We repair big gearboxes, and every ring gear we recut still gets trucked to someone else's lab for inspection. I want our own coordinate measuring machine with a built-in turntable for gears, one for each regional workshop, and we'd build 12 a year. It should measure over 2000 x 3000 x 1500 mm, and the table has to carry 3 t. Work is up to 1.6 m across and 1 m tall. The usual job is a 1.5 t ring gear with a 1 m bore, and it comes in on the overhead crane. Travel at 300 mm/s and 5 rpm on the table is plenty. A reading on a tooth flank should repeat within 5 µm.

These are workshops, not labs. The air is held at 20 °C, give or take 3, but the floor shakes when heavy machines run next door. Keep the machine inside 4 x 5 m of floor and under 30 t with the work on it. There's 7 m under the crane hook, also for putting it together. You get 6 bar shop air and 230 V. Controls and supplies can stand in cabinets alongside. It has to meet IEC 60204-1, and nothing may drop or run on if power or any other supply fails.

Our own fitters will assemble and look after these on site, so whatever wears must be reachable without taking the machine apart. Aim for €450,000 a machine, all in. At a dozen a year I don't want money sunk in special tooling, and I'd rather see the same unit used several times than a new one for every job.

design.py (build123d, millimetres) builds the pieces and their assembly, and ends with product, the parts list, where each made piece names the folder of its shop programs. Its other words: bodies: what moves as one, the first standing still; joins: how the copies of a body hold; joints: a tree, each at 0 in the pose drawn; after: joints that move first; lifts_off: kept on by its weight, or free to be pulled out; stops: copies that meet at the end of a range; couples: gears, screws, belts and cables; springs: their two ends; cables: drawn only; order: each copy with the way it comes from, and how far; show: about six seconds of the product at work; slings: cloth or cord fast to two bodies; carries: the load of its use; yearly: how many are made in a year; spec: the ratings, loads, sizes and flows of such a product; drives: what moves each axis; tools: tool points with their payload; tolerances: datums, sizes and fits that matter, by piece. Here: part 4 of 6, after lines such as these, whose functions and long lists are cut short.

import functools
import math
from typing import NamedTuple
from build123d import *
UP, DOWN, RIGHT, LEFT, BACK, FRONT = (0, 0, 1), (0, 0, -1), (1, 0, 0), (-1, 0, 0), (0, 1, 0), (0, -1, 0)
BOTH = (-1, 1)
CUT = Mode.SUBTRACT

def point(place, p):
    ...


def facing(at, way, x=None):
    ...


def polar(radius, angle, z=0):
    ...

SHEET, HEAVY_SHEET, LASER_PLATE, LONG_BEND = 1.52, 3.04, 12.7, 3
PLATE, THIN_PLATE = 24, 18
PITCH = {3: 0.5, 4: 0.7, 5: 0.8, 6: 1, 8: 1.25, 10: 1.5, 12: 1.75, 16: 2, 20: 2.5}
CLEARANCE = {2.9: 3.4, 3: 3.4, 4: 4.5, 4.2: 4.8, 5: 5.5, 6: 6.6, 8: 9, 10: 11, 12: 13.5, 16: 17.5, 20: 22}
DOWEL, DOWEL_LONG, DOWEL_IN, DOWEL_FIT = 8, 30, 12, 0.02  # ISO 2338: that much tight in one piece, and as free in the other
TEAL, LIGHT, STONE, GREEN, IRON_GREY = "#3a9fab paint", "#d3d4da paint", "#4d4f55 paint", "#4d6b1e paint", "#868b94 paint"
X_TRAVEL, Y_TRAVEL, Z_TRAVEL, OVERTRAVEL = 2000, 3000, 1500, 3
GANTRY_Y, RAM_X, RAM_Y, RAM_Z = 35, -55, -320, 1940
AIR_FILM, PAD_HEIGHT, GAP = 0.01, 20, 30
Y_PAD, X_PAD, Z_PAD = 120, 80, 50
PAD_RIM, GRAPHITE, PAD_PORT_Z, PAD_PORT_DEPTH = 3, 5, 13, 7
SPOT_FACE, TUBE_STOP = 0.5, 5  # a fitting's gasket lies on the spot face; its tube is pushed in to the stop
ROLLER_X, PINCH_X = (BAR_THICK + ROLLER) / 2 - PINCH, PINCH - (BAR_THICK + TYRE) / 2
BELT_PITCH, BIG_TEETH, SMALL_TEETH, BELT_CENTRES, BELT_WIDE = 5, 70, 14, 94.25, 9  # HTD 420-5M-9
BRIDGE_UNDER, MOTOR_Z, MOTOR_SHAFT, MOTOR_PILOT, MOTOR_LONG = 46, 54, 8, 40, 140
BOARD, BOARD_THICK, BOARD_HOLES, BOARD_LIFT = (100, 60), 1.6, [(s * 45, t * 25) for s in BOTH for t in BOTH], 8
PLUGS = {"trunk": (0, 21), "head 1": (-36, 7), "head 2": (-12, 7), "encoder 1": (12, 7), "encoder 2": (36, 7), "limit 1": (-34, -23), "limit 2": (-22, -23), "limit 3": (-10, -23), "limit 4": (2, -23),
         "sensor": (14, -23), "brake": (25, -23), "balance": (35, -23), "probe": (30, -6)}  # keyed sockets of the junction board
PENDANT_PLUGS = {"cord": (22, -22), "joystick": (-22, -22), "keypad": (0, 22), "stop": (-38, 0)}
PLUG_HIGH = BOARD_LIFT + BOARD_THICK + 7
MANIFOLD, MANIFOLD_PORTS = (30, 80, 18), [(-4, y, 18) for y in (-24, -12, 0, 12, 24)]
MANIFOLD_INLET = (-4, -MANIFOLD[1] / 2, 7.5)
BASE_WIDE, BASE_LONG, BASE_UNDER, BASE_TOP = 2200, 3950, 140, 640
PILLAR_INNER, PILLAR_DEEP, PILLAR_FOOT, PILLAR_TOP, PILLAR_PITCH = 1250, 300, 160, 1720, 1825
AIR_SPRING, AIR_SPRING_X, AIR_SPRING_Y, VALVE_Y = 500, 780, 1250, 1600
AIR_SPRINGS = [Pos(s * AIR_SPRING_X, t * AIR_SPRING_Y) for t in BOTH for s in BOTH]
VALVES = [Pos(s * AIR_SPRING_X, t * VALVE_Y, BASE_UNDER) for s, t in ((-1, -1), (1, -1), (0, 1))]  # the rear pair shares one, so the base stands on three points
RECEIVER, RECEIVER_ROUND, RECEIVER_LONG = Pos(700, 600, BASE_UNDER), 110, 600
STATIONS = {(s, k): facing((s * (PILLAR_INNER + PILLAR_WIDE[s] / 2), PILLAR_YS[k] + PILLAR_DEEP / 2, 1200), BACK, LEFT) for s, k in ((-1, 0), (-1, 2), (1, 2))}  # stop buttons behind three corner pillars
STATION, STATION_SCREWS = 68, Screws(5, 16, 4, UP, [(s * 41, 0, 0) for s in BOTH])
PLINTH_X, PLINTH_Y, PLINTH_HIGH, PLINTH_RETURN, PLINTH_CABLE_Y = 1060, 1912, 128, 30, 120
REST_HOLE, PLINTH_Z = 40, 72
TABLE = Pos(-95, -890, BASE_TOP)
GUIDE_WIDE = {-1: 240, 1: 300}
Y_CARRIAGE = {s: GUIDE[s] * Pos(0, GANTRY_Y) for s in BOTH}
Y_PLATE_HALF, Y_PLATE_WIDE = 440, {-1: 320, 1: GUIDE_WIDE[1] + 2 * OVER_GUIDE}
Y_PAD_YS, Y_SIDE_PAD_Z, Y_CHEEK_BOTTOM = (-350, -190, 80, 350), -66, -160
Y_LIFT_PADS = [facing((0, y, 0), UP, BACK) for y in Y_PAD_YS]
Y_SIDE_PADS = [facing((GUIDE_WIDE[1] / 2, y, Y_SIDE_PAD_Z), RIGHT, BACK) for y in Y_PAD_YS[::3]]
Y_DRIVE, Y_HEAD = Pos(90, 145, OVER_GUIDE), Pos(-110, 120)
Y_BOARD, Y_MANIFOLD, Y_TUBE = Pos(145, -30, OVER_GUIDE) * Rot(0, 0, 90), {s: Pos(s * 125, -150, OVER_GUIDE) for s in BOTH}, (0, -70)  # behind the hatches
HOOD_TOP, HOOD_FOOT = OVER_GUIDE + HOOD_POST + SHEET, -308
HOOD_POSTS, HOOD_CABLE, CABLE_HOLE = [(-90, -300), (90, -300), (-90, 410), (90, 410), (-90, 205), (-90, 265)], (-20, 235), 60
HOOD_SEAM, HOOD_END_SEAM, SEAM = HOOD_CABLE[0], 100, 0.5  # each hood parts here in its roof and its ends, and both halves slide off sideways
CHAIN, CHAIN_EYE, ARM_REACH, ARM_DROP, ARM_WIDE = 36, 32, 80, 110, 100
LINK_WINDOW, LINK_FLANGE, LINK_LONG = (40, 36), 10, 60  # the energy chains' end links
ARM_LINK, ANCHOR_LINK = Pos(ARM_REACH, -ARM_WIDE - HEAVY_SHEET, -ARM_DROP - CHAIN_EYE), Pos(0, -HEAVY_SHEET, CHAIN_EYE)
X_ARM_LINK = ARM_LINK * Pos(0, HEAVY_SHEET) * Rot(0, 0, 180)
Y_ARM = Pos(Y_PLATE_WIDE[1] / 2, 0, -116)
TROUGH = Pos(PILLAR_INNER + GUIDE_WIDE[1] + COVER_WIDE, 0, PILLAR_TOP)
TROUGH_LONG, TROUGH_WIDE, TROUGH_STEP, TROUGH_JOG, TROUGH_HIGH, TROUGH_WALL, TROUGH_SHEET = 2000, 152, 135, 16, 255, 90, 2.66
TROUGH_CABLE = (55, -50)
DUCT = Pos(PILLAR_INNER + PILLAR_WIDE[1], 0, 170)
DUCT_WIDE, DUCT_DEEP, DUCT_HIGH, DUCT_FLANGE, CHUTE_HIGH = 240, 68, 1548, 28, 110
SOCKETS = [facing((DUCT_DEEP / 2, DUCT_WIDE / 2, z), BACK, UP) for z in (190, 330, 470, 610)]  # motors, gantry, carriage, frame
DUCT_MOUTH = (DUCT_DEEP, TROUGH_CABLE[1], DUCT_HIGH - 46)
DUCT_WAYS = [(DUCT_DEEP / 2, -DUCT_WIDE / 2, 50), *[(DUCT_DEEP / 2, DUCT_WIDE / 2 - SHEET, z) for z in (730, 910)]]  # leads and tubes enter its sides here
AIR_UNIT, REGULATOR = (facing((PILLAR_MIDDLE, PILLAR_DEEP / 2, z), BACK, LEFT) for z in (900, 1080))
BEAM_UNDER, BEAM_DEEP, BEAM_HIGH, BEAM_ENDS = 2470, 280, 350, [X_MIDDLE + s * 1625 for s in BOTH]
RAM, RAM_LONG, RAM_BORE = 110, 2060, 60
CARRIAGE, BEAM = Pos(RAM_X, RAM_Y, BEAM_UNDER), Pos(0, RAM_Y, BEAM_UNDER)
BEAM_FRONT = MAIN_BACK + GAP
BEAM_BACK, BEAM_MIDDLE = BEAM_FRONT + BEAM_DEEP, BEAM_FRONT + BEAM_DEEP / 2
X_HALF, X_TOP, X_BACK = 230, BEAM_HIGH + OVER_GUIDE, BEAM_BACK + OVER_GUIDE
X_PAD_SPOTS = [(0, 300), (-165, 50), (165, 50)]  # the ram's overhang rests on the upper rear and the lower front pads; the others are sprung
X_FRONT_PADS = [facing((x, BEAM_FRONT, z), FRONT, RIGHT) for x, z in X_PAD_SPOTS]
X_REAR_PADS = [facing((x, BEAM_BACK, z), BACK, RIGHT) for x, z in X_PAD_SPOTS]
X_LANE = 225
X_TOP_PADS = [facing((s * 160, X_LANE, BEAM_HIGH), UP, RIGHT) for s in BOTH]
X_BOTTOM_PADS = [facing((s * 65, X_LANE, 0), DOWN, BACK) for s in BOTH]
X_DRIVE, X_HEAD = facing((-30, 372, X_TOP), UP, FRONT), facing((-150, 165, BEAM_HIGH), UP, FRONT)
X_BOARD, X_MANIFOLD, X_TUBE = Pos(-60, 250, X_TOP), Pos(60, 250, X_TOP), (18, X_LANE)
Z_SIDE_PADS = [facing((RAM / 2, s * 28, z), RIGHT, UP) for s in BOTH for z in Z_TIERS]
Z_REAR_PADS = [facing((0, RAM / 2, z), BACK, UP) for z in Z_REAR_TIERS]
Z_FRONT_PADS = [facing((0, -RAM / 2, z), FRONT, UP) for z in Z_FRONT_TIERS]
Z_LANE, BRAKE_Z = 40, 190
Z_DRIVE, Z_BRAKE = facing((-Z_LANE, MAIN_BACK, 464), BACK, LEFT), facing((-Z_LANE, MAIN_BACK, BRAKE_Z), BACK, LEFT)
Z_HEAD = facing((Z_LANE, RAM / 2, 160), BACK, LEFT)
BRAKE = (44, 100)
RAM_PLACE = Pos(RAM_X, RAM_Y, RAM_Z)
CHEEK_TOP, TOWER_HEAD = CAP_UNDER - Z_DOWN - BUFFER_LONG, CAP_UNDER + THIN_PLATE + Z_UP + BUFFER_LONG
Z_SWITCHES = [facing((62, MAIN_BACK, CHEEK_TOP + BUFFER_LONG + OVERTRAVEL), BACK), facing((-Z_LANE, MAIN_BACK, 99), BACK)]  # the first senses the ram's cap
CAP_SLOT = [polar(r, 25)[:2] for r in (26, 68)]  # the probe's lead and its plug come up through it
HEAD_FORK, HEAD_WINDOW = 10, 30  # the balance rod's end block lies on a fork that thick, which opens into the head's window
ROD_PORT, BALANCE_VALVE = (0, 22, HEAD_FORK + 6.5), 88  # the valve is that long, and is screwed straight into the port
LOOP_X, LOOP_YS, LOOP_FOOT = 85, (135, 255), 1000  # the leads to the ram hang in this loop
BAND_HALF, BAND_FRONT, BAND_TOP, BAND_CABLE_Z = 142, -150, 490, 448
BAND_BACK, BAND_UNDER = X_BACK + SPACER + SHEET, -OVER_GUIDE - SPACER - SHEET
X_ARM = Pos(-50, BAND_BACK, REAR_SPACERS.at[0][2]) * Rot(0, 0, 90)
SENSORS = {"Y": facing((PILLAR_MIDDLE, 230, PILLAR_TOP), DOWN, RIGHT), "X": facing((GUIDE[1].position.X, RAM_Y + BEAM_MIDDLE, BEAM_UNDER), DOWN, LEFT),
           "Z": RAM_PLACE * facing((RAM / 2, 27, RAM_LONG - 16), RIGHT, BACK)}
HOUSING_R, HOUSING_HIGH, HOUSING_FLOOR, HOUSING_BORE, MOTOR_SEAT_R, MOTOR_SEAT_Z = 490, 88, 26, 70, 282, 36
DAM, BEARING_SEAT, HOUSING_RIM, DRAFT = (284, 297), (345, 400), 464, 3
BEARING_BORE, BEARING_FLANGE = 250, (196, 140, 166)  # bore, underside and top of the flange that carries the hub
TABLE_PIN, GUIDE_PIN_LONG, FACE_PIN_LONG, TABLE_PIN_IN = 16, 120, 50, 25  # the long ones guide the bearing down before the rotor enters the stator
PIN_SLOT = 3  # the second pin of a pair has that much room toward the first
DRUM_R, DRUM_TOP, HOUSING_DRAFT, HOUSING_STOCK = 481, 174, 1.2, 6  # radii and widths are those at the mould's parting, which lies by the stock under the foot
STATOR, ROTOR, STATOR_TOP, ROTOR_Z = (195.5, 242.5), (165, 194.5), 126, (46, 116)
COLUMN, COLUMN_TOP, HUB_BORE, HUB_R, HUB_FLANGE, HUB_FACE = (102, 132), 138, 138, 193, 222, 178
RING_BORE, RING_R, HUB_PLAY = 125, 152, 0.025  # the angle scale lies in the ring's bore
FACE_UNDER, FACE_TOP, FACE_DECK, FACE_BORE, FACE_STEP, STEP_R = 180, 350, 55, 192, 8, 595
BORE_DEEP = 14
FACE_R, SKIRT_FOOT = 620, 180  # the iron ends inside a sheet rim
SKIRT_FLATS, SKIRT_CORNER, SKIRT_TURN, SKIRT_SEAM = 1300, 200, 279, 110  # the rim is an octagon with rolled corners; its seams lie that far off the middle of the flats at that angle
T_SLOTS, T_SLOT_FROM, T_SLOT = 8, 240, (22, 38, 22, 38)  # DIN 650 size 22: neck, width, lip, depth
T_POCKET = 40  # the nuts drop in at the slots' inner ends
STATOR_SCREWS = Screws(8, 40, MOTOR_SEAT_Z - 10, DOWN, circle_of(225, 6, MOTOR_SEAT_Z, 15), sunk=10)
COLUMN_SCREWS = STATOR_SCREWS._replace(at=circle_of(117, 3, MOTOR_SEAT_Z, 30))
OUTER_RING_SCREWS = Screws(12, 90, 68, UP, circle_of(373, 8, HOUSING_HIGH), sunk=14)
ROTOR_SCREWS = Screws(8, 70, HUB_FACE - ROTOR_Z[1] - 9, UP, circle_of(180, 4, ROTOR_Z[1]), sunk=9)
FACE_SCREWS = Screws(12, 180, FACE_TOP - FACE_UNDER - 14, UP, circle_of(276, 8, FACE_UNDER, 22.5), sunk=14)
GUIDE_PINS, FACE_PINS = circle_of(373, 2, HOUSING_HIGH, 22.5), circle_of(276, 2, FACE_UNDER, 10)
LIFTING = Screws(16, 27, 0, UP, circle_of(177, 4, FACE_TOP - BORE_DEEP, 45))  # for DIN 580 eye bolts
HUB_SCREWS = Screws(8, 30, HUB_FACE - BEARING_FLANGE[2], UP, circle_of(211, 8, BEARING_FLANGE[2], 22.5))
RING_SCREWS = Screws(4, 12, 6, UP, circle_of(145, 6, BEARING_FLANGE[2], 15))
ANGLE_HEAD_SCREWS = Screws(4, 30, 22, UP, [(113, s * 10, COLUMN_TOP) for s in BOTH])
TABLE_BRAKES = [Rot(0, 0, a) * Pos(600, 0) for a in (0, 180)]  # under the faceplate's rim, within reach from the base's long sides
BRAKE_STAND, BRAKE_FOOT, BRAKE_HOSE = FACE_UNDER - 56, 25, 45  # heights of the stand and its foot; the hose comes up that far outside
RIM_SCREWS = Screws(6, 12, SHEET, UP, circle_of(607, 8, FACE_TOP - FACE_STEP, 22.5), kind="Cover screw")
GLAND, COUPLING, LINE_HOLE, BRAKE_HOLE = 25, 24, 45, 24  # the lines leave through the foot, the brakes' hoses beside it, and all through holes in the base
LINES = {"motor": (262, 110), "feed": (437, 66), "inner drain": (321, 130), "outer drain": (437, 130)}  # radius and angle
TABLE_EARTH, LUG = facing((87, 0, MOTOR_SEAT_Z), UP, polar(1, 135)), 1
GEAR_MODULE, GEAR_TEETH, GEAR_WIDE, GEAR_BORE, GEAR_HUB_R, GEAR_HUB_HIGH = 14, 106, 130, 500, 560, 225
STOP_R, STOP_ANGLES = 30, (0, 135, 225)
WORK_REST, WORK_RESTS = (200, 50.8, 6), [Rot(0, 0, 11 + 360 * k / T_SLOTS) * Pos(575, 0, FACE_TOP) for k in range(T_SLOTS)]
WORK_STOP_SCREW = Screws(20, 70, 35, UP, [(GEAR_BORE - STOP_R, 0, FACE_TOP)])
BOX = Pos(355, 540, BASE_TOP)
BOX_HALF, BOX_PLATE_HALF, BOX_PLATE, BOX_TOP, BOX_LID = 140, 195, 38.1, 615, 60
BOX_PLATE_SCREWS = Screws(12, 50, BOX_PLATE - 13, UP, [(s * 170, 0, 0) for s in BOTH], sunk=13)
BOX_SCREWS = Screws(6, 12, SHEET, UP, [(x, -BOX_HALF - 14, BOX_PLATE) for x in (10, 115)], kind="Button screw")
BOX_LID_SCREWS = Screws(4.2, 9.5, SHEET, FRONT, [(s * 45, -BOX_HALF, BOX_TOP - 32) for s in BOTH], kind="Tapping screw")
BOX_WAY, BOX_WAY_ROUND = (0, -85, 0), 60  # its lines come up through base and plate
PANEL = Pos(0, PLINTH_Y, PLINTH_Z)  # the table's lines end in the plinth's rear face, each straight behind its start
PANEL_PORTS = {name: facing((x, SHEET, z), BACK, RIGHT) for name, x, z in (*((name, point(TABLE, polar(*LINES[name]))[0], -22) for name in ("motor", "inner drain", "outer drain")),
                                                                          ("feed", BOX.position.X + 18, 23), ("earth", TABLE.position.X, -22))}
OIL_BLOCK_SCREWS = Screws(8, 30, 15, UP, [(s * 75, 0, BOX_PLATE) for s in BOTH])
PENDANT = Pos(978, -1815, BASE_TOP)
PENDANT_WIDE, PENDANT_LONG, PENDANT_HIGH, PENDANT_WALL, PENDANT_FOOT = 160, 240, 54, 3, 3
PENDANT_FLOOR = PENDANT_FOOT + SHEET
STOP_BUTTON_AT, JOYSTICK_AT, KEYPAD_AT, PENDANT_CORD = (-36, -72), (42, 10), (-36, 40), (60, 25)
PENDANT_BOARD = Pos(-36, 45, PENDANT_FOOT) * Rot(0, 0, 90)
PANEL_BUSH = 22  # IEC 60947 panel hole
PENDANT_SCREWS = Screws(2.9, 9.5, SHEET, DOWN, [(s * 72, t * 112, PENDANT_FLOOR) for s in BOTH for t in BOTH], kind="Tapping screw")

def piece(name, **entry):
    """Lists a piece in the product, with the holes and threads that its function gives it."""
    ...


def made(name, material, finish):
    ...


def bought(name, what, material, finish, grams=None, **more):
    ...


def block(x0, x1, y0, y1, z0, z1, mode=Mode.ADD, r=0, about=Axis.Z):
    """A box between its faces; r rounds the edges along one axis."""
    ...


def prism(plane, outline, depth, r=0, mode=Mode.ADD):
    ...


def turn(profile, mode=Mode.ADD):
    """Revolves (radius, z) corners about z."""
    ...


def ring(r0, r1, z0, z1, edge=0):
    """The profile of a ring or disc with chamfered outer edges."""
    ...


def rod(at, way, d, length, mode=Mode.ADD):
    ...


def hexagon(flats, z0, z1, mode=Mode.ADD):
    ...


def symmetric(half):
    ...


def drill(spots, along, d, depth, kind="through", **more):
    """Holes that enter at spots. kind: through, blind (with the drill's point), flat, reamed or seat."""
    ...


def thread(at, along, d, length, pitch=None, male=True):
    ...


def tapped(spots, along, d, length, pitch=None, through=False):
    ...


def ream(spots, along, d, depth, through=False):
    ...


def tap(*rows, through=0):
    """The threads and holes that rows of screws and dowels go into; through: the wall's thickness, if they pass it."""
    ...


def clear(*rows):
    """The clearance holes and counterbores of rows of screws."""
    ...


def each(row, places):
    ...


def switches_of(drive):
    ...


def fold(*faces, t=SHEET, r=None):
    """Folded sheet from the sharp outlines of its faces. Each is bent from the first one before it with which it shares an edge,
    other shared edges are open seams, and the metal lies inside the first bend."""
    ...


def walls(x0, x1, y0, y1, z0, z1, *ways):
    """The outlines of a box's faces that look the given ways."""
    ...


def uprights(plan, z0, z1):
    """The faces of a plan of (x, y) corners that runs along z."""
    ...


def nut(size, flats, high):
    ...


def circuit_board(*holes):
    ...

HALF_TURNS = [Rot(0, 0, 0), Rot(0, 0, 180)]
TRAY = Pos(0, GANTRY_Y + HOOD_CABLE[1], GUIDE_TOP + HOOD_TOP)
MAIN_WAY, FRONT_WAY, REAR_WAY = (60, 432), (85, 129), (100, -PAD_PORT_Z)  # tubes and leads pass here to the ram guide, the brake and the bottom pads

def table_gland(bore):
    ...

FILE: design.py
@bought("Hose gland", "oil-tight cable gland M25x1.5 for 10 mm, set in thread sealant", "brass", "chrome", 60)
def make_hose_gland():
    return table_gland(10)


@bought("Oil coupling", "bulkhead hose coupling M24x1.5", "steel", "zinc steel", 130)
def make_oil_coupling():
    with BuildPart() as part:
        turn([(0, -18), (COUPLING / 2, -18), (COUPLING / 2, 0), (11, 0), (11, 26), (0, 26)])
        hexagon(30, 0, 8)
        rod((0, 0, -18), UP, 9, 44, CUT)
        thread((0, 0, 0), DOWN, COUPLING, 18, 1.5)
    return part.part


HYDROSTATIC = "hydrostatic axial and radial table bearing 392 x 800 x 92, oil film 0.02, its bore ground with the races"
OIL_FILM, BEARING_RACE, BEARING_LIP = 0.02, 300, (112, 146)


def hole_and_slot(pins, along, d, depth):
    """One pin locates; the other only clocks, in a slot that takes up the scatter of their distance."""
    first, second = pins
    drill([first], along, d, depth, "seat")
    with BuildSketch(Plane(second, x_dir=Vector(second) - Vector(first), z_dir=along)) as slot:
        SlotCenterToCenter(PIN_SLOT, d)
    extrude(slot.sketch, depth, mode=CUT)


@bought("Table bearing outer ring", HYDROSTATIC, "steel", "steel", density=7.8)
def make_table_bearing_outer_ring():
    top = HOUSING_HIGH + OUTER_RING_SCREWS.grip + OUTER_RING_SCREWS.sunk
    with BuildPart() as part:
        turn(ring(*BEARING_SEAT, HOUSING_HIGH, top, 1))
        turn(ring(BEARING_RACE, BEARING_SEAT[0], *BEARING_LIP))
        for z in (BEARING_LIP[0], BEARING_LIP[1] - 2):  # oil pockets
            with PolarLocations(321, 12):
                block(-9, 9, -45, 45, z, z + 2, CUT)
        hole_and_slot(GUIDE_PINS, UP, TABLE_PIN + 0.05, top - HOUSING_HIGH)
        clear(OUTER_RING_SCREWS)
    return part.part


@bought("Table bearing inner ring", HYDROSTATIC, "steel", "steel", density=7.8)
def make_table_bearing_inner_ring():
    with BuildPart() as part:
        turn(ring(BEARING_BORE, BEARING_SEAT[0] - 2, HOUSING_HIGH + 4, FACE_UNDER, 1))
        turn(ring(BEARING_RACE - OIL_FILM, BEARING_SEAT[0], BEARING_LIP[0] - OIL_FILM, BEARING_LIP[1] + OIL_FILM), CUT)
        bore, low, high = BEARING_FLANGE
        turn([(bore, low), (BEARING_BORE, low), (BEARING_BORE, high), (bore + 1, high), (bore, high - 1)])
        turn(ring(DAM[1] + 18, DAM[1] + 24, HOUSING_HIGH, HOUSING_HIGH + 7), CUT)  # oil drips off here
        hole_and_slot(FACE_PINS, DOWN, TABLE_PIN + DOWEL_FIT, TABLE_PIN_IN + 2)
        tap(FACE_SCREWS, HUB_SCREWS)
    return part.part


TORQUE_MOTOR = "frameless torque motor 485 x 90, 500 N m, 900 N m peak, 230 V 6 A"


@bought("Torque stator", TORQUE_MOTOR, "steel", "dark grey paint", 34000)
def make_torque_stator():
    with BuildPart() as part:
        turn(ring(*STATOR, MOTOR_SEAT_Z, STATOR_TOP, 1))
        for z in (66, 82, 98):  # cooling grooves
            turn(ring(STATOR[1] - 4, STATOR[1], z, z + 8), CUT)
        tap(STATOR_SCREWS)
    return part.part


@bought("Torque rotor", TORQUE_MOTOR, "steel", "steel", 14000)
def make_torque_rotor():
    with BuildPart() as part:
        turn(ring(*ROTOR, *ROTOR_Z, 1))
        chamfer(part.edges().filter_by(GeomType.CIRCLE).sort_by(SortBy.RADIUS)[:2], 1)
        tap(ROTOR_SCREWS)
    return part.part


@made("Rotor hub", "steel C45", "steel")
def make_rotor_hub():
    """It pilots in the bearing's own bore, and carries rotor and encoder ring."""
    seat, pilot, (_, low, high) = ROTOR[0] - 0.05, BEARING_FLANGE[0] - HUB_PLAY, BEARING_FLANGE
    with BuildPart() as part:
        turn([(HUB_BORE, ROTOR_Z[1] - 20), (seat - 1, ROTOR_Z[1] - 20), (seat, ROTOR_Z[1] - 19), (seat, ROTOR_Z[1]), (HUB_R, ROTOR_Z[1]), (HUB_R, low - 6), (pilot, low), (pilot, high), (HUB_FLANGE, high),
              (HUB_FLANGE, HUB_FACE - 1), (HUB_FLANGE - 1, HUB_FACE), (RING_R + 2, HUB_FACE), (RING_R + 1, HUB_FACE - 1), (RING_R + 1, high), (HUB_BORE, high)])
        clear(ROTOR_SCREWS, HUB_SCREWS)
        tap(RING_SCREWS)
    return part.part


@bought("Encoder ring", "flanged angle encoder ring, 20 um scale in its 250 bore", "stainless steel", "chrome", density=7.8)
def make_encoder_ring():
    """With the bearing afloat it is tapped true to 5 um against a dial gauge, and then screwed tight."""
    seat, spigot, low = BEARING_FLANGE[2], HUB_BORE - 0.05, COLUMN_TOP + 4
    with BuildPart() as part:
        turn([(RING_BORE, low), (spigot - 1, low), (spigot, low + 1), (spigot, seat), (RING_R, seat), (RING_R, seat + RING_SCREWS.grip), (RING_BORE, seat + RING_SCREWS.grip)])
        clear(RING_SCREWS)
    return part.part


@bought("Angle read head", "optical angle encoder read head 5 V, RS-422", "aluminium", "black paint", 40)
def make_angle_read_head():
    with BuildPart() as part:
        block(RING_BORE - 21, RING_BORE - 1.5, -15, 15, COLUMN_TOP, COLUMN_TOP + ANGLE_HEAD_SCREWS.grip, r=2)
        clear(ANGLE_HEAD_SCREWS)
    return part.part


@made("Encoder column", "aluminium 6061-T6", "aluminium")
def make_encoder_column():
    with BuildPart() as part:
        turn(ring(*COLUMN, MOTOR_SEAT_Z, COLUMN_TOP, 1))
        tap(COLUMN_SCREWS, *each(ANGLE_HEAD_SCREWS, HALF_TURNS))
    return part.part


FACE_RINGS = [(153, 198), (242, 290), (HOUSING_RIM, DRUM_R), (590, FACE_R - 5)]  # hub, bearing seat, labyrinth over the drum and rim at the faceplate's underside


def faceplate_casting(stock=0):
    """A deck on four rings and eight ribs, drafted from its top face."""
    top, low, deck = FACE_TOP + stock, FACE_UNDER - stock, FACE_TOP - FACE_DECK
    under = [p for r0, r1 in FACE_RINGS for p in ((r0 - 4, deck), (r0, low), (r1, low), (r1 + 4, deck))][2:-2]
    bore, lean = FACE_RINGS[0][0] - 5, lambda z: 5 * (FACE_TOP - z) / (FACE_TOP - FACE_UNDER)
    with BuildPart() as part:
        with BuildSketch(Plane.XZ) as section:
            Polygon((bore + lean(top), top), (bore + lean(low), low), *under, (FACE_R - lean(low), low), (FACE_R - lean(top), top), align=None)
            fillet([v for v in section.vertices() if abs(v.Y - deck) < 0.01], 10)
        revolve(axis=Axis.Z)
        for k in range(T_SLOTS):
            prism(Plane.YZ.rotated((0, 0, 360 * k / T_SLOTS)).offset(190), symmetric([(11, FACE_UNDER + 20), (15, deck - 0.5), (40, deck + 1), (40, deck + 20)]), 412, r=6)
    return part.part


@made("Faceplate", "cast iron", "cast iron")
def make_faceplate():
    neck, wide, lip, deep = T_SLOT
    with BuildPart() as part:
        add(faceplate_casting())
        turn(ring(0, FACE_BORE, FACE_TOP - BORE_DEEP, FACE_TOP), CUT)
        turn(ring(STEP_R, FACE_R + 1, FACE_TOP - FACE_STEP, FACE_TOP), CUT)
        for width, high in ((neck, deep), (wide, deep - lip)):
            with BuildSketch(Plane.XY.offset(FACE_TOP - deep)):
                with PolarLocations(FACE_R, T_SLOTS):
                    SlotCenterToCenter(2 * (FACE_R - T_SLOT_FROM), width)
            extrude(amount=high, mode=CUT)
        with BuildSketch(Plane.XY.offset(FACE_TOP - deep)):
            with PolarLocations(T_SLOT_FROM + T_POCKET / 2, T_SLOTS):
                SlotCenterToCenter(T_POCKET, wide)
        extrude(amount=deep, mode=CUT)
        clear(FACE_SCREWS)
        drill([(x, y, FACE_TOP) for x, y, _ in LIFTING.at], DOWN, LIFTING.size - PITCH[LIFTING.size], FACE_TOP - FACE_UNDER)
        ream(FACE_PINS, UP, TABLE_PIN - DOWEL_FIT, FACE_PIN_LONG - TABLE_PIN_IN + 3)
        tap(RIM_SCREWS, LIFTING)
    return part.part


@made("Rim ring", "steel DC01", TEAL)
def make_rim_ring():
    with BuildPart() as part:
        with BuildSketch(Plane.XY.offset(FACE_TOP - FACE_STEP)) as plan:
            RegularPolygon(SKIRT_FLATS / 2, T_SLOTS, major_radius=False, rotation=SKIRT_TURN + 180 / T_SLOTS)
            fillet(plan.vertices(), SKIRT_CORNER)
            Circle(STEP_R + 1, mode=CUT)
        extrude(amount=SHEET)
        clear(RIM_SCREWS)
    return part.part


@made("Rim half", "steel DC01", TEAL)
def make_rim_half():
    seam = Vector(point(Rot(0, 0, SKIRT_TURN), (SKIRT_FLATS / 2, SKIRT_SEAM, 0)))
    corners = [polar(SKIRT_FLATS / 2 / math.cos(math.pi / T_SLOTS), SKIRT_TURN + 360 * (k + 0.5) / T_SLOTS) for k in range(T_SLOTS // 2)]
    plan = [(x, y) for x, y, _ in (seam + polar(SEAM, SKIRT_TURN + 90), *corners, -seam)]
    with BuildPart() as part:
        fold(*uprights(plan, SKIRT_FOOT, FACE_TOP - FACE_STEP), r=SKIRT_CORNER - SHEET)
    return part.part


@made("Bore cover", "mild steel S235", "blackened steel")
def make_bore_cover():
    with BuildPart() as part:
        turn(ring(15, FACE_BORE - 0.5, 0, LASER_PLATE))
    return part.part


@bought("T nut", "T-slot nut DIN 508 M20 x 22", "steel", "blackened steel", 150)
def make_t_nut():
    neck, _, lip, _ = T_SLOT
    with BuildPart() as part:
        prism(Plane.YZ.offset(-17.5), symmetric([(17.5, -lip - 14), (17.5, -lip), (neck / 2 - 0.2, -lip), (neck / 2 - 0.2, 14 - lip)]), 35)
        tapped([(0, 0, 14 - lip)], DOWN, 20, 28, through=True)
    return part.part


@made("Centring stop", "steel C45", "blackened steel")
def make_centring_stop():
    high = WORK_STOP_SCREW.grip
    with BuildPart() as part:
        turn([(0, 0), (STOP_R - 0.5, 0), (STOP_R - 0.5, high - 12), (STOP_R - 6, high), (0, high)])
        drill([(0, 0, high)], DOWN, CLEARANCE[20], high)
    return part.part


@made("Work rest", "steel C45", "steel")
def make_work_rest():
    """The eight are ground as a set."""
    with BuildPart() as part:
        Box(*WORK_REST, align=(Align.CENTER, Align.CENTER, Align.MIN))
    return part.part


@bought("Work gear", "the work: ring gear, module 14, 106 teeth", "steel", "#55534f paint", density=7.85)
def make_work_gear():
    pitch = GEAR_MODULE * GEAR_TEETH / 2
    involute = lambda r: math.tan(a := math.acos(pitch * math.cos(math.radians(20)) / r)) - a
    flank = [(r, 90 / GEAR_TEETH + math.degrees(involute(pitch) - involute(r))) for r in (pitch - 1.25 * GEAR_MODULE, pitch, pitch + GEAR_MODULE)]
    flanks = [[polar(r, 360 * k / GEAR_TEETH + s * half) for r, half in flank[::-s]] for k in range(GEAR_TEETH) for s in BOTH]
    with BuildPart() as part:
        edges = [edge for a, b in zip(flanks, flanks[1:] + flanks[:1]) for edge in (Edge.make_three_point_arc(*a), Edge.make_line(a[-1], b[0]))]
        extrude(Face(Wire(edges)), GEAR_WIDE, dir=UP)
        rod((0, 0, 0), UP, 2 * GEAR_BORE, GEAR_WIDE, CUT)
    return part.part


@bought("Work hub", "the work: the ring gear's drum", "steel", TEAL, density=7.85)
def make_work_hub():
    with BuildPart() as part:
        turn([(GEAR_BORE - 30, -30), (GEAR_BORE - 0.5, -30), (GEAR_BORE - 0.5, 0), (GEAR_HUB_R - 25, 0), (GEAR_HUB_R - 25, 10), (GEAR_HUB_R, 10), (GEAR_HUB_R, GEAR_HUB_HIGH - 3), (GEAR_HUB_R - 3, GEAR_HUB_HIGH), (GEAR_BORE - 30, GEAR_HUB_HIGH)])
    return part.part


# ---------------------------------------------------------------- the table's supply box
@made("Box plate", "mild steel S235", "blackened steel")
def make_box_plate():
    with BuildPart() as part:
        block(-BOX_PLATE_HALF, BOX_PLATE_HALF, -BOX_PLATE_HALF, BOX_PLATE_HALF, 0, BOX_PLATE, r=20)
        rod(BOX_WAY, UP, BOX_WAY_ROUND, BOX_PLATE, CUT)
        clear(BOX_PLATE_SCREWS)
        tap(OIL_BLOCK_SCREWS, through=BOX_PLATE)
        tap(*each(BOX_SCREWS, HALF_TURNS))
    return part.part


@made("Box wall", "steel DC01", GREEN)
def make_box_wall():
    foot = BOX_PLATE + SHEET
    with BuildPart() as part:
        fold(*walls(-BOX_HALF, BOX_HALF, -BOX_HALF, BOX_HALF - SHEET, foot, BOX_TOP - 4, FRONT, RIGHT), *walls(-BOX_HALF, BOX_HALF, -BOX_HALF - 26, -BOX_HALF, foot, foot, DOWN))
        clear(BOX_SCREWS)
        tap(BOX_LID_SCREWS, through=SHEET)
    return part.part


@made("Box lid", "steel DC01", GREEN)
def make_box_lid():
    with BuildPart() as part:
        fold(*walls(-BOX_HALF - 6, BOX_HALF + 6, -BOX_HALF - SHEET, BOX_HALF + SHEET, BOX_TOP - BOX_LID, BOX_TOP, UP, FRONT, BACK, LEFT, RIGHT))
        clear(*each(BOX_LID_SCREWS, HALF_TURNS))
    return part.part


@bought("Oil block", "hydraulic supply block, 40 bar: fine filter, accumulator, 24 V pressure switch, and 24 V valve for the brakes", "steel", "steel", 14000)
def make_oil_block():
    with BuildPart() as part:
        block(-90, 90, -40, 40, BOX_PLATE, BOX_PLATE + OIL_BLOCK_SCREWS.grip, r=6)
        block(-60, 60, -40, 40, BOX_PLATE, 170, r=4)
        rod((-35, 0, 170), UP, 46, 150)
        rod((60, 20, 140), RIGHT, 13, 12)  # keyed M12 socket of pressure switch and valve
        rod((28, 0, 170), UP, 30, 200)
        with Locations((28, 0, 420)):
            Sphere(70)
        clear(OIL_BLOCK_SCREWS)
    return part.part


# ---------------------------------------------------------------- hand control
@made("Pendant case", "PA12", "#3b3d3c plastic")
def make_pendant_case():
    x, y, roof = PENDANT_WIDE / 2, PENDANT_LONG / 2, PENDANT_HIGH - PENDANT_WALL
    with BuildPart() as part:
        block(-x, x, -y, y, PENDANT_FLOOR, PENDANT_HIGH, r=8)
        fillet(part.edges().group_by(Axis.Z)[-1], 3)
        block(PENDANT_WALL - x, x - PENDANT_WALL, PENDANT_WALL - y, y - PENDANT_WALL, 0, roof, CUT, r=5)
        for at in PENDANT_SCREWS.at:
            rod(at, UP, 11, roof - PENDANT_FLOOR)
        tap(PENDANT_SCREWS)
        drill([(*at, roof) for at in (STOP_BUTTON_AT, JOYSTICK_AT, KEYPAD_AT)], UP, PANEL_BUSH + 0.5, PENDANT_WALL)
        drill([(x, *PENDANT_CORD)], LEFT, 12.5, PENDANT_WALL)
    return part.part


@made("Pendant floor", "aluminium 5052-H32", "aluminium")
def make_pendant_floor():
    with BuildPart() as part:
        block(-PENDANT_WIDE / 2, PENDANT_WIDE / 2, -PENDANT_LONG / 2, PENDANT_LONG / 2, PENDANT_FOOT, PENDANT_FLOOR, r=8)
        drill([point(PENDANT_BOARD, (x, y, 0)) for x, y in BOARD_HOLES], UP, 4.2, SHEET)
        clear(PENDANT_SCREWS)
    return part.part


@made("Pendant board", "FR4", "green plastic")
def make_pendant_board():
    return circuit_board()


@piece("Standoff", bought="STANDOFF M3x8")
def make_standoff():
    with BuildPart() as part:
        turn(ring(1.5, 2.1, 0, BOARD_LIFT))
    return part.part


@piece("Foot", bought="FOOT 10x3")
def make_foot():
    with BuildPart() as part:
        rod((0, 0, 0), DOWN, 10, PENDANT_FOOT)
    return part.part


@bought("Stop button", "emergency stop button 22 mm, two normally closed contacts, 24 V 3 A", "PA6", "#d8321e plastic", 45)
def make_stop_button():
    with BuildPart() as part:
        turn([(0, -34), (10, -34), (10, -14), (PANEL_BUSH / 2, -14), (PANEL_BUSH / 2, 0), (15, 0), (15, 10), (11, 12), (11, 18), (20, 20), (20, 28), (14, 33), (0, 34)])
        thread((0, 0, 0), DOWN, PANEL_BUSH, 14, 1)
    return part.part


@bought("Stop collar", "yellow backing collar 70 for a 22 mm emergency stop", "PA6", "#ece6a8 plastic", 12)
def make_stop_collar():
    with BuildPart() as part:
        turn([(PANEL_BUSH / 2 + 0.2, 0), (35, 0), (33, 4), (PANEL_BUSH / 2 + 0.2, 4)])
    return part.part


@bought("Joystick", "three-axis Hall joystick 5 V, 22 mm bush", "PA6", "black plastic", 90)
def make_joystick():
    with BuildPart() as part:
        turn([(0, -24), (10, -24), (10, -14), (PANEL_BUSH / 2, -14), (PANEL_BUSH / 2, 0), (26, 0), (26, 5), (19, 12), (19, 17), (8, 28), (8, 34), (14, 40), (14, 52), (9, 66), (0, 69)])
        thread((0, 0, 0), DOWN, PANEL_BUSH, 14, 1)
    return part.part


@bought("Keypad", "self-adhesive membrane keypad, 12 keys", "PET", "grey plastic", 15)
def make_keypad():
    with BuildPart() as part:
        block(-34, 34, -55, 55, 0, 1, r=4)
        with GridLocations(21, 26, 3, 4):
            block(-8, 8, -10, 10, 1, 2, r=2)
    return part.part


@bought("Cord gland", "cable gland M12x1.5 with strain relief", "PA6", "black plastic", 6)
def make_cord_gland():
    with BuildPart() as part:
        turn([(0, -10), (6, -10), (6, 0), (7.4, 0), (7.4, 15), (5, 20), (0, 20)])
        hexagon(16, 0, 5)
        rod((0, 0, -10), UP, 6.4, 30, CUT)
        thread((0, 0, 0), DOWN, 12, 10, 1.5)
    return part.part


@piece("Gland nut", bought="ISO4035 M12x1.5")
def make_gland_nut():
    return nut(12, 18, 6)


# ---------------------------------------------------------------- cables and tubes
CABLES, DEAD_ENDS = [], []
AIR, LEAD, POWER, EARTH = "#2f7fd0 plastic", "dark grey rubber", "#d9741c plastic", "#8fb021 plastic"


def leg(body, frame, *corners):
    return [(body, Vector(point(frame, p))) for p in corners]


def cable(d, finish, corners, bend=None):
    """A cable through corners, each rounded to four diameters or to the radius given."""
    runs = [b - a for (_, a), (_, b) in zip(corners, corners[1:])]
    through = [(*corners[0], runs[0])]
    for k, ((body, p), a, b) in enumerate(zip(corners[1:], runs, runs[1:])):
        room = min(a.length * (0.48 if k else 0.9), b.length * (0.48 if k < len(runs) - 2 else 0.9))
        back = min((bend or 4 * d) * math.tan(math.radians(a.get_angle(b) / 2)), room)
        through += [(body, p - a.normalized() * back, a), (body, p + b.normalized() * back, b)] if back > 1 else [(body, p, b)]
    through.append((*corners[-1], runs[-1]))
    CABLES.append({"d": d, "finish": finish, "through": [[body, [round(v, 1) for v in p], [round(v, 3) for v in way.normalized()]] for body, p, way in through]})


def pad_ports(size):
    return [facing((s * (size / 2 - SPOT_FACE), 0, PAD_PORT_Z), (s, 0, 0)) for s in BOTH]


def air_line(body, frame, *stations):
    """Tubes from pad to pad. A station is a corner, or a pad's place and size; the last pad's far port is plugged."""
    run = []
    for station in stations:
        if isinstance(station[0], Location):
            inlet, outlet = sorted((point(station[0] * seat, (0, 0, TUBE_STOP)) for seat in pad_ports(station[1])), key=lambda p: math.dist(p, run[-1]))
            cable(4, AIR, leg(body, frame, *run, inlet))
            run = [outlet]
        else:
            run.append(station)
    DEAD_ENDS.append(point(frame, run[0]))


def port(manifold, k, rise):
    return [point(manifold * Pos(0, 0, z), MANIFOLD_PORTS[k]) for z in (TUBE_STOP, rise)]


def inlet(manifold):
    return [point(manifold * Pos(0, y), MANIFOLD_INLET) for y in (-56, -TUBE_STOP)]


def plug(board, name, rise=45, plugs=PLUGS):
    return [point(board, (*plugs[name], PLUG_HIGH + z)) for z in (rise, 0)]


def motor_plug(drive, z, out):
    return [point(drive, (ROLLER_X + k * out[0], BELT_CENTRES + 38 + k * out[1], MOTOR_Z + z)) for k in (1, 0)]


def switch_lead(place, rise):
    return [point(place, (0, 0, z)) for z in (10, rise)]


HERE, RIGHT_Y, LEFT_Y = Location(), Y_CARRIAGE[1], Y_CARRIAGE[-1]
BEHIND = Pos(0, 0, -SHEET) * Rot(180, 0, 0)  # the far face of a sheet
EYE, X_EYE, FIXED_EYE = (point(link, (0, -LINK_LONG, 0)) for link in (ARM_LINK, X_ARM_LINK, ANCHOR_LINK))
Y_ANCHOR = TROUGH * Pos(74, -140, TROUGH_SHEET)
X_ANCHOR = TRAY * Pos(0, 10, SHEET) * Rot(0, 0, -90)
TRAY_Z, TUBE_Z = HOOD_TOP + SHEET + CHAIN_EYE, PAD_PORT_Z

def lay_cables():
    y_bow, x_bow = -Y_TRAVEL / 4 - 260, -X_TRAVEL / 4 - 260
    y_chain = leg("frame", Y_ANCHOR, FIXED_EYE, (0, y_bow, CHAIN_EYE)) + leg("gantry", RIGHT_Y * Y_ARM, (EYE[0], y_bow - 175, EYE[2]), EYE)
    x_chain = leg("gantry", X_ANCHOR, FIXED_EYE, (0, x_bow, CHAIN_EYE)) + leg("carriage", CARRIAGE * X_ARM, (EYE[0], -x_bow - 105, EYE[2]), X_EYE)
    for chain in (y_chain, x_chain):
        cable(CHAIN, "black plastic", chain)
    duct, hood_hub, tower_hub = DUCT_DEEP / 2, (284, 100, 140), (0, 436, 690)
    to_gantry = (leg("frame", DUCT, (duct, TROUGH_CABLE[1], 1000), (duct, *DUCT_MOUTH[1:])) + leg("frame", TROUGH, (*TROUGH_CABLE, -48), (*TROUGH_CABLE, TROUGH_SHEET + CHAIN_EYE))
                 + y_chain + leg("gantry", RIGHT_Y, (*hood_hub[:2], Y_ARM.position.Z + EYE[2]), hood_hub))
    to_tray = leg("gantry", RIGHT_Y, (HOOD_CABLE[0], *hood_hub[1:]), (*HOOD_CABLE, hood_hub[2]), (*HOOD_CABLE, TRAY_Z))
    to_left = to_tray + leg("gantry", TRAY, *[(s * 1200, -38, 20) for s in (1, -1)]) + leg("gantry", LEFT_Y, (*HOOD_CABLE, TRAY_Z), (*HOOD_CABLE, 200))
    behind = BAND_BACK + ARM_REACH
    to_carriage = to_tray + x_chain + leg("carriage", CARRIAGE, (115, behind, X_ARM.position.Z + EYE[2]), (115, behind, BAND_CABLE_Z), (0, behind, BAND_CABLE_Z), (*tower_hub[:2], BAND_CABLE_Z), tower_hub)
    strands = [(0, 0, 0), (9, -9, 0), (-9, 9, 0), (9, 0, -9), (-9, 0, 9), (0, 8, -8), (0, -8, 8), (9, 9, 9)]
    strand = lambda way, k: [(body, p + Vector(strands[k])) for body, p in way]
    socket = lambda n, k: leg("frame", DUCT * SOCKETS[n], (10 * k - 30, 0, -14), (10 * k - 30, 0, 22 * n - 140))

    # motor leads, signal trunks and the air main
    cable(7, POWER, socket(0, 1) + strand(to_gantry, 1) + leg("gantry", RIGHT_Y, (200, 380, 203), *motor_plug(Y_DRIVE, 95, (0, 60))))
    cable(7, POWER, socket(0, 2) + strand(to_gantry + to_left, 2) + leg("gantry", LEFT_Y, (0, 380, 203), *motor_plug(Y_DRIVE, 95, (0, 60))))
    cable(7, POWER, socket(0, 3) + strand(to_gantry + to_carriage, 3) + leg("carriage", CARRIAGE, (98, 436, 680), *motor_plug(X_DRIVE, 95, (-77, 2))))
    cable(7, POWER, socket(0, 4) + strand(to_gantry + to_carriage, 4) + leg("carriage", CARRIAGE, *motor_plug(Z_DRIVE, 95, (0, 97))))
    cable(12, LEAD, socket(1, 3) + strand(to_gantry, 5) + leg("gantry", RIGHT_Y, *plug(Y_BOARD, "trunk", 60)))
    cable(12, LEAD, socket(2, 3) + strand(to_gantry + to_carriage, 6) + leg("carriage", CARRIAGE, (-60, 355, 700), (-60, 355, 485), *plug(X_BOARD, "trunk", 60)))
    feed = leg("frame", AIR_UNIT, (-120, 0, 32), (-175, 0, 32)) + leg("frame", DUCT, (duct - 4, 60, DUCT_WAYS[1][2]))
    down_to = lambda manifold, z: [(*inlet(manifold)[0][:2], z), *inlet(manifold)]
    cable(8, AIR, feed + to_gantry + leg("gantry", RIGHT_Y, (200, 60, 225), *down_to(Y_MANIFOLD[1], 225)))
    cable(6, AIR, leg("gantry", RIGHT_Y, *port(Y_MANIFOLD[1], 0, 125), (110, 100, 180)) + strand(to_left, 5) + leg("gantry", LEFT_Y, (-125, 110, 190), *down_to(Y_MANIFOLD[-1], 190)))
    cable(6, AIR, leg("gantry", RIGHT_Y, *port(Y_MANIFOLD[1], 1, 110), (110, 100, 165)) + to_carriage + leg("carriage", CARRIAGE, (20, 154, 720), (20, 154, 520), *down_to(X_MANIFOLD, 470)))
    cable(8, AIR, leg("frame", AIR_UNIT, (120, 0, 32), (160, 0, 32)) + leg("frame", REGULATOR, (160, 0, 32), (28, 0, 32)))
    feed = leg("frame", REGULATOR, (-28, 0, 32), (-175, 0, 32)) + leg("frame", DUCT, (duct - 4, 60, DUCT_WAYS[2][2]))
    valve_z = TOWER_HEAD + HEAD_FORK
    to_valve = lambda x: [(x - 45, 436, 800), (x - 45, 436, TOWER_HEAD - 80), (x, 330, valve_z), (x, ROD_PORT[1] + BALANCE_VALVE, valve_z)]
    cable(8, AIR, feed + strand(to_gantry + to_carriage, 7) + leg("carriage", CARRIAGE, *to_valve(0)))
    cable(3, LEAD, leg("carriage", CARRIAGE, *plug(X_BOARD, "balance", 62)[::-1], (-15, 310, 500), (-15, 330, 700), *to_valve(-9)))

    # sensors of the gantry
    head = [point(Y_HEAD, (0, y, 15)) for y in (-18, -190)] + [(-4, Y_TUBE[1], 15), (-4, Y_TUBE[1], 170)]
    cable(4, LEAD, leg("gantry", RIGHT_Y, *head, *plug(Y_BOARD, "head 1", 100)))
    cable(4, LEAD, leg("gantry", RIGHT_Y, *motor_plug(Y_DRIVE, 127, (0, 30))[::-1], (175, 307, 225), (175, 70, 150), *plug(Y_BOARD, "encoder 1")))
    for k, place in enumerate(switches_of(Y_DRIVE)):
        cable(3, LEAD, leg("gantry", RIGHT_Y, *switch_lead(place, 55), point(place, (85, 0, 55)), *plug(Y_BOARD, f"limit {k + 1}", 38)))
    left = {"head 2": head, "encoder 2": motor_plug(Y_DRIVE, 127, (0, 30))[::-1] + [(0, 307, 200)]}
    left.update({f"limit {k + 3}": switch_lead(place, 60) + [(90, y, 125), (0, y, 125)] for k, (place, y) in enumerate(zip(switches_of(Y_DRIVE), (100, 350)))})
    for k, (name, way) in zip((0, 1, 3, 6), left.items()):
        cable(4, LEAD, leg("gantry", LEFT_Y, *way) + strand(to_left[::-1] + leg("gantry", RIGHT_Y, (150, *hood_hub[1:])), k) + leg("gantry", RIGHT_Y, *plug(Y_BOARD, name, 70)))
    cable(3, LEAD, leg("gantry", SENSORS["X"], (0, 12, 3), (0, 60, 3)) + leg("gantry", RIGHT_Y, (0, -16, 190), (0, 100, 190), (160, 100, 170), *plug(Y_BOARD, "sensor", 80)))

    # sensors, brake and probe of the carriage
    up_front = lambda y: [(FRONT_WAY[0], y, 330), (FRONT_WAY[0], y, 470), (80, 190, 480)]
    cable(4, LEAD, leg("carriage", CARRIAGE, *[point(X_HEAD, (0, y, 15)) for y in (18, 168)], (X_TUBE[0], X_LANE - 4, BEAM_HIGH + 15), (X_TUBE[0], X_LANE - 4, 490), *plug(X_BOARD, "head 1", 70)))
    cable(4, LEAD, leg("carriage", CARRIAGE, *[point(Z_HEAD, (0, y, 15)) for y in (18, 120)], (MAIN_WAY[0], 70, 400), (MAIN_WAY[0], 70, MAIN_WAY[1] - 4), (MAIN_WAY[0], 160, MAIN_WAY[1] - 4), (20, 190, 470), *plug(X_BOARD, "head 2", 50)))
    cable(4, LEAD, leg("carriage", CARRIAGE, *motor_plug(X_DRIVE, 127, (60, 2))[::-1], (0, 280, 500), *plug(X_BOARD, "encoder 1", 65)))
    cable(4, LEAD, leg("carriage", CARRIAGE, *motor_plug(Z_DRIVE, 127, (0, 30))[::-1], (0, 290, 632), (0, 290, 500), *plug(X_BOARD, "encoder 2")))
    for k, place in enumerate(switches_of(X_DRIVE)):
        cable(3, LEAD, leg("carriage", CARRIAGE, *switch_lead(place, 58), point(place, (75, 0, 58)), *plug(X_BOARD, f"limit {k + 1}", 42)))
    cable(3, LEAD, leg("carriage", CARRIAGE, *switch_lead(Z_SWITCHES[0], 70), (20, 200, 490), *plug(X_BOARD, "limit 3", 55)))
    cable(3, LEAD, leg("carriage", CARRIAGE, *switch_lead(Z_SWITCHES[1], 24), (FRONT_WAY[0], 133, Z_SWITCHES[1].position.Z), *up_front(133), *plug(X_BOARD, "limit 4", 58)))
    cable(3, LEAD, leg("carriage", CARRIAGE, point(Z_BRAKE, (-BRAKE[0] / 2, -15, 10)), (FRONT_WAY[0], 129, BRAKE_Z - 15), *up_front(129), *plug(X_BOARD, "brake", 58)))
    over_cap, under_head, foot = RAM_LONG + THIN_PLATE + 3.6, TOWER_HEAD - 3.6, LOOP_FOOT + BEAM_UNDER - RAM_Z
    ends = {"probe": [(*CAP_SLOT[0], over_cap), (*CAP_SLOT[0], 300), (0, 0, 120), (0, 0, 50)], "sensor": [point(RAM_PLACE.inverse() * SENSORS["Z"], (0, y, 3)) for y in (37.6, 12)]}
    for x, (name, end) in zip((LOOP_X - 2.2, LOOP_X + 2.2), ends.items()):
        loop = [*plug(X_BOARD, name, 75)[::-1], (x - 78, 320, 500), (x - 78, 420, 640), (x, 440, 800), (x, 440, under_head), (x, LOOP_YS[1], under_head), (x, LOOP_YS[1], LOOP_FOOT)]
        cable(4, LEAD, leg("carriage", CARRIAGE, *loop) + leg("ram", RAM_PLACE, (x, LOOP_YS[0], foot), (x, LOOP_YS[0], over_cap), (x, 36, over_cap), *end))

    # air to the pads and the brake
    for side in BOTH:
        for s, pads, half in zip(BOTH, (Y_LIFT_PADS[1::-1], Y_LIFT_PADS[2:]), HALF_TURNS):
            x, y, hole = -s * (GUIDE_WIDE[1] / 2 + TUBE_Z), s * (Y_PLATE_HALF + 5), Y_TUBE[1] + 3 * s
            on = [(0, y, TUBE_Z), (-s * 34, y, TUBE_Z), (-s * 60, y, GAP + 4), (x, y, GAP + 4), (x, y, Y_SIDE_PAD_Z), *[(half * pad, Y_PAD) for pad in Y_SIDE_PADS]] if side > 0 else []
            air_line("gantry", Y_CARRIAGE[side], *port(Y_MANIFOLD[side], 3 - s, 78), (side * 105, hole, 150), (2, hole, 150), (2, hole, TUBE_Z), *[(pad, Y_PAD) for pad in pads], *on)
    top, front, rear, edge = BEAM_HIGH + TUBE_Z, BEAM_FRONT - TUBE_Z, BEAM_BACK + TUBE_Z, X_HALF + 8
    down = lambda k, s: [*port(X_MANIFOLD, k, 40), (X_TUBE[0] + 3 * s, X_LANE + 2, X_TOP + 58), (X_TUBE[0] + 3 * s, X_LANE + 2, top)]
    upper, lower = X_PAD_SPOTS[0][1], X_PAD_SPOTS[1][1]
    over_face = lambda s, y, pads: [(s * edge, y, upper), (pads[0], X_PAD), (-s * edge, y, upper), (-s * edge, y, lower), *[(pad, X_PAD) for pad in pads[1:][::s]]]
    air_line("carriage", CARRIAGE, *down(1, 1), (X_TOP_PADS[1], X_PAD), (edge, X_LANE, top), (edge, 310, top), (edge, 340, top + 22), (edge, rear, top + 22), *over_face(1, rear, X_REAR_PADS))
    air_line("carriage", CARRIAGE, *down(2, -1), (X_TOP_PADS[0], X_PAD), (-edge, X_LANE, top), (-edge, front, top), *over_face(-1, front, X_FRONT_PADS))
    air_line("carriage", CARRIAGE, *port(X_MANIFOLD, 4, 62), (115, 300, 484), (115, X_BACK + 22, 470), (REAR_WAY[0], X_BACK + 22, -TUBE_Z), (REAR_WAY[0], 370, -TUBE_Z), (65, 320, -TUBE_Z),
             (X_BOTTOM_PADS[1], X_PAD), (65, 155, -TUBE_Z), (-65, 155, -TUBE_Z), (X_BOTTOM_PADS[0], X_PAD))
    r, low, high = RAM / 2 + TUBE_Z, -42, 512
    right, left = ([(half * pad, Z_PAD) for pad in Z_SIDE_PADS] for half in HALF_TURNS)
    air_line("carriage", CARRIAGE, *port(X_MANIFOLD, 0, 38), *[(x, y, MAIN_WAY[1] + 3) for x, y in ((MAIN_WAY[0], 140), (MAIN_WAY[0], r), (0, r))], *[(pad, Z_PAD) for pad in Z_REAR_PADS[::-1]], (0, r, low), (r, r, low), (r, 28, low),
             right[2], right[3], (r, 28, high), (r, -28, high), right[1], right[0], (r, -28, low), (r, -r, low), (0, -r, low), *[(pad, X_PAD) for pad in Z_FRONT_PADS],
             (0, -r, high + 15), (-r, -r, high + 15), (-r, -28, high + 15), left[3], left[2], (-r, -28, low), (-r, 28, low), left[0], left[1])
    cable(4, AIR, leg("carriage", CARRIAGE, point(Z_BRAKE, (-BRAKE[0] / 2, 15, 10)), (FRONT_WAY[0], 125, BRAKE_Z + 15), *up_front(125)[:2], (40, 200, 490), (40, 200, 700), *to_valve(9)))

    # rotary table, isolators and hand control
    def to_panel(at, name, inside):
        """Down through the base from a point, and back under it to a port of the supply panel."""
        end = point(PANEL * PANEL_PORTS[name], (0, 0, -inside))
        return leg("frame", HERE, at, (*at[:2], end[2]), end)

    def to_oil_block(at, x, under, z):
        return leg("frame", HERE, at, (*at[:2], under)) + leg("frame", BOX, (x, BOX_WAY[1], under - BASE_TOP), (x, BOX_WAY[1], z), (x, -40, z))
    radius, angle = LINES["motor"]
    cable(12, POWER, leg("frame", TABLE, polar(STATOR[1], angle - 12, 78)) + to_panel(point(TABLE, polar(radius, angle, 78)), "motor", 14))
    for name in ("inner drain", "outer drain"):
        cable(18, "black rubber", to_panel(point(TABLE, polar(*LINES[name], -26)), name, 18))
    cable(10, "black rubber", leg("frame", BOX, (18, -40, 135)) + to_panel(point(BOX, (18, BOX_WAY[1], 135)), "feed", 18))
    radius, angle = LINES["feed"]
    cable(10, "black rubber", leg("frame", TABLE, polar(BEARING_SEAT[1], angle, 130)) + to_oil_block(point(TABLE, polar(radius, angle, 130)), -6, 95, 135))
    for x, place in zip((6, -18), TABLE_BRAKES):
        cable(6, "black rubber", leg("frame", TABLE * place, (15, 0, BRAKE_STAND + 30)) + to_oil_block(point(TABLE * place, (BRAKE_HOSE, 0, BRAKE_STAND + 30)), x, 110, 100))
    cable(5, LEAD, leg("frame", BOX, (72, 20, 140), (110, 20, 140), (110, -103, 140), (0, -103, 140), (0, -103, 110 - BASE_TOP), (-60, -103, 110 - BASE_TOP)) + leg("frame", PANEL * PANEL_PORTS["motor"], (20, -60, -250), (20, 0, -90), (20, 0, -14)))
    lug = lambda place, out: leg("frame", place, (20, 0, 2.5), (20 + out, 0, 2.5))
    stud = PANEL * PANEL_PORTS["earth"] * BEHIND
    cable(3, EARTH, lug(TABLE * TABLE_EARTH, 30) + leg("frame", TABLE, (0, 30, MOTOR_SEAT_Z + 2.5), (0, 30, 50 - BASE_TOP)) + leg("frame", stud, (50, 0, 150)) + lug(stud, 30)[::-1])
    cable(3, EARTH, lug(stud, 30) + leg("frame", stud, (50, 0, 50)) + leg("frame", PANEL * PANEL_PORTS["motor"], (32, 0, -50), (32, 0, -14)))
    into_duct = lambda s, k: leg("frame", DUCT, *[(duct + 4 * k - 6, s * y, DUCT_WAYS[s > 0][2]) for y in (190, 50)]) + socket(3, k)[::-1]
    for k, half in enumerate(HALF_TURNS):
        inside = leg("frame", TABLE * half, (RING_BORE - 21, 0, 150), (10, 0, 150), (10, 0, PLINTH_Z - BASE_TOP))
        cable(4, LEAD, inside + leg("frame", HERE, (900, 6 * k - PLINTH_CABLE_Y, PLINTH_Z), (1130, 6 * k - PLINTH_CABLE_Y, PLINTH_Z), (1130, -190, 150), (1130, -190, 220)) + into_duct(-1, k))
    cable(3, LEAD, leg("frame", SENSORS["Y"], (0, 0, 6), (0, 0, 600), (187, 0, 700), (187, 0, 820)) + into_duct(1, 3))
    cable(4, LEAD, leg("frame", AIR_UNIT, (-101, 62, 32), (-101, 120, 32), (-184, 186, 32)) + leg("frame", DUCT, (duct + 5, 50, DUCT_WAYS[2][2])) + socket(3, 5)[::-1])
    for k, valve in enumerate(VALVES):
        x, y, _ = valve.position
        under = [(1130, 190, 300), (1130, 190, 150), (1130, PLINTH_CABLE_Y + 7 * k - 7, PLINTH_Z), (300 + 8 * k, PLINTH_CABLE_Y + 7 * k - 7, PLINTH_Z), (300 + 8 * k, y, 80), (x + math.copysign(20, 300 - x), y, 80)]
        cable(6, AIR, leg("frame", AIR_UNIT, (-110 + 8 * k, -22, 32), (-110 + 8 * k, -300, 32)) + leg("frame", HERE, *under))
    tank = point(RECEIVER, (0, -RECEIVER_LONG / 2, -RECEIVER_ROUND / 2 - 8))
    cable(8, AIR, leg("frame", AIR_UNIT, (-112, -22, 48), (-112, -300, 48)) + leg("frame", HERE, (1150, 200, 300), (1150, 200, 150), (1150, PLINTH_CABLE_Y, PLINTH_Z - 10), (tank[0], PLINTH_CABLE_Y, PLINTH_Z - 10), tank))
    for (s, k), place in STATIONS.items():
        (x, y, _), edge, low = place.position, s * (BASE_WIDE / 2 + 28), PILLAR_FOOT - 15
        way = [(x, y + 15, low), (edge, y - 85, low)]
        if s < 0:  # across under the base
            lane = (k - 1) * PLINTH_CABLE_Y
            way += [(edge, 2 * lane, low), (edge, lane, PLINTH_Z - 9), (0, lane, PLINTH_Z - 9), (500, 3 * k - PLINTH_CABLE_Y, PLINTH_Z - 9), (-edge, 3 * k - PLINTH_CABLE_Y, PLINTH_Z - 9)]
        cable(5, LEAD, leg("frame", place, (0, -STATION / 2 - 12, 15)) + leg("frame", HERE, *way, (abs(edge), -190, low), (abs(edge), -190, 220)) + into_duct(-1, k + (s > 0)))
    for spring, valve in zip(AIR_SPRINGS, VALVES + VALVES[-1:]):
        (x, y, _), (u, v, _) = spring.position, valve.position
        t, start = math.copysign(1, y), u + (x - u) / 100
        across = [(start, v - t * 60, 80), (x, v - t * 60, 80)] * (x != u)
        cable(6, AIR, leg("frame", HERE, (start, v - t * 20, 80), *across, (x, y + t * (AIR_SPRING / 2 - 10), 80)))
    cord = leg("frame", PENDANT, *plug(PENDANT_BOARD, "cord", 22, PENDANT_PLUGS)[::-1], (20, PENDANT_CORD[0], 42), (50, *PENDANT_CORD), (150, *PENDANT_CORD), (150, 185, 20))
    cable(6, "black rubber", cord + leg("frame", HERE, (1128, -1630, 230), (1128, -190, 230)) + into_duct(-1, 2))
    for name, start in (("stop", (STOP_BUTTON_AT[0], STOP_BUTTON_AT[1] + 10, 35)), ("joystick", (JOYSTICK_AT[0] - 10, JOYSTICK_AT[1], 35))):
        cable(3, LEAD, leg("frame", PENDANT, start, *plug(PENDANT_BOARD, name, 15, PENDANT_PLUGS)))
    cable(1, LEAD, leg("frame", PENDANT, (*KEYPAD_AT, PENDANT_HIGH), (*KEYPAD_AT, 35), *plug(PENDANT_BOARD, "keypad", 15, PENDANT_PLUGS)))


lay_cables()

# ---------------------------------------------------------------- order of assembly
PLACES, BODIES, JOINS, JOINTS, COUPLES, DRIVES, STOPS, SLINGS, SPRINGS = {}, {"frame": []}, [], [], [], [], [], [], []
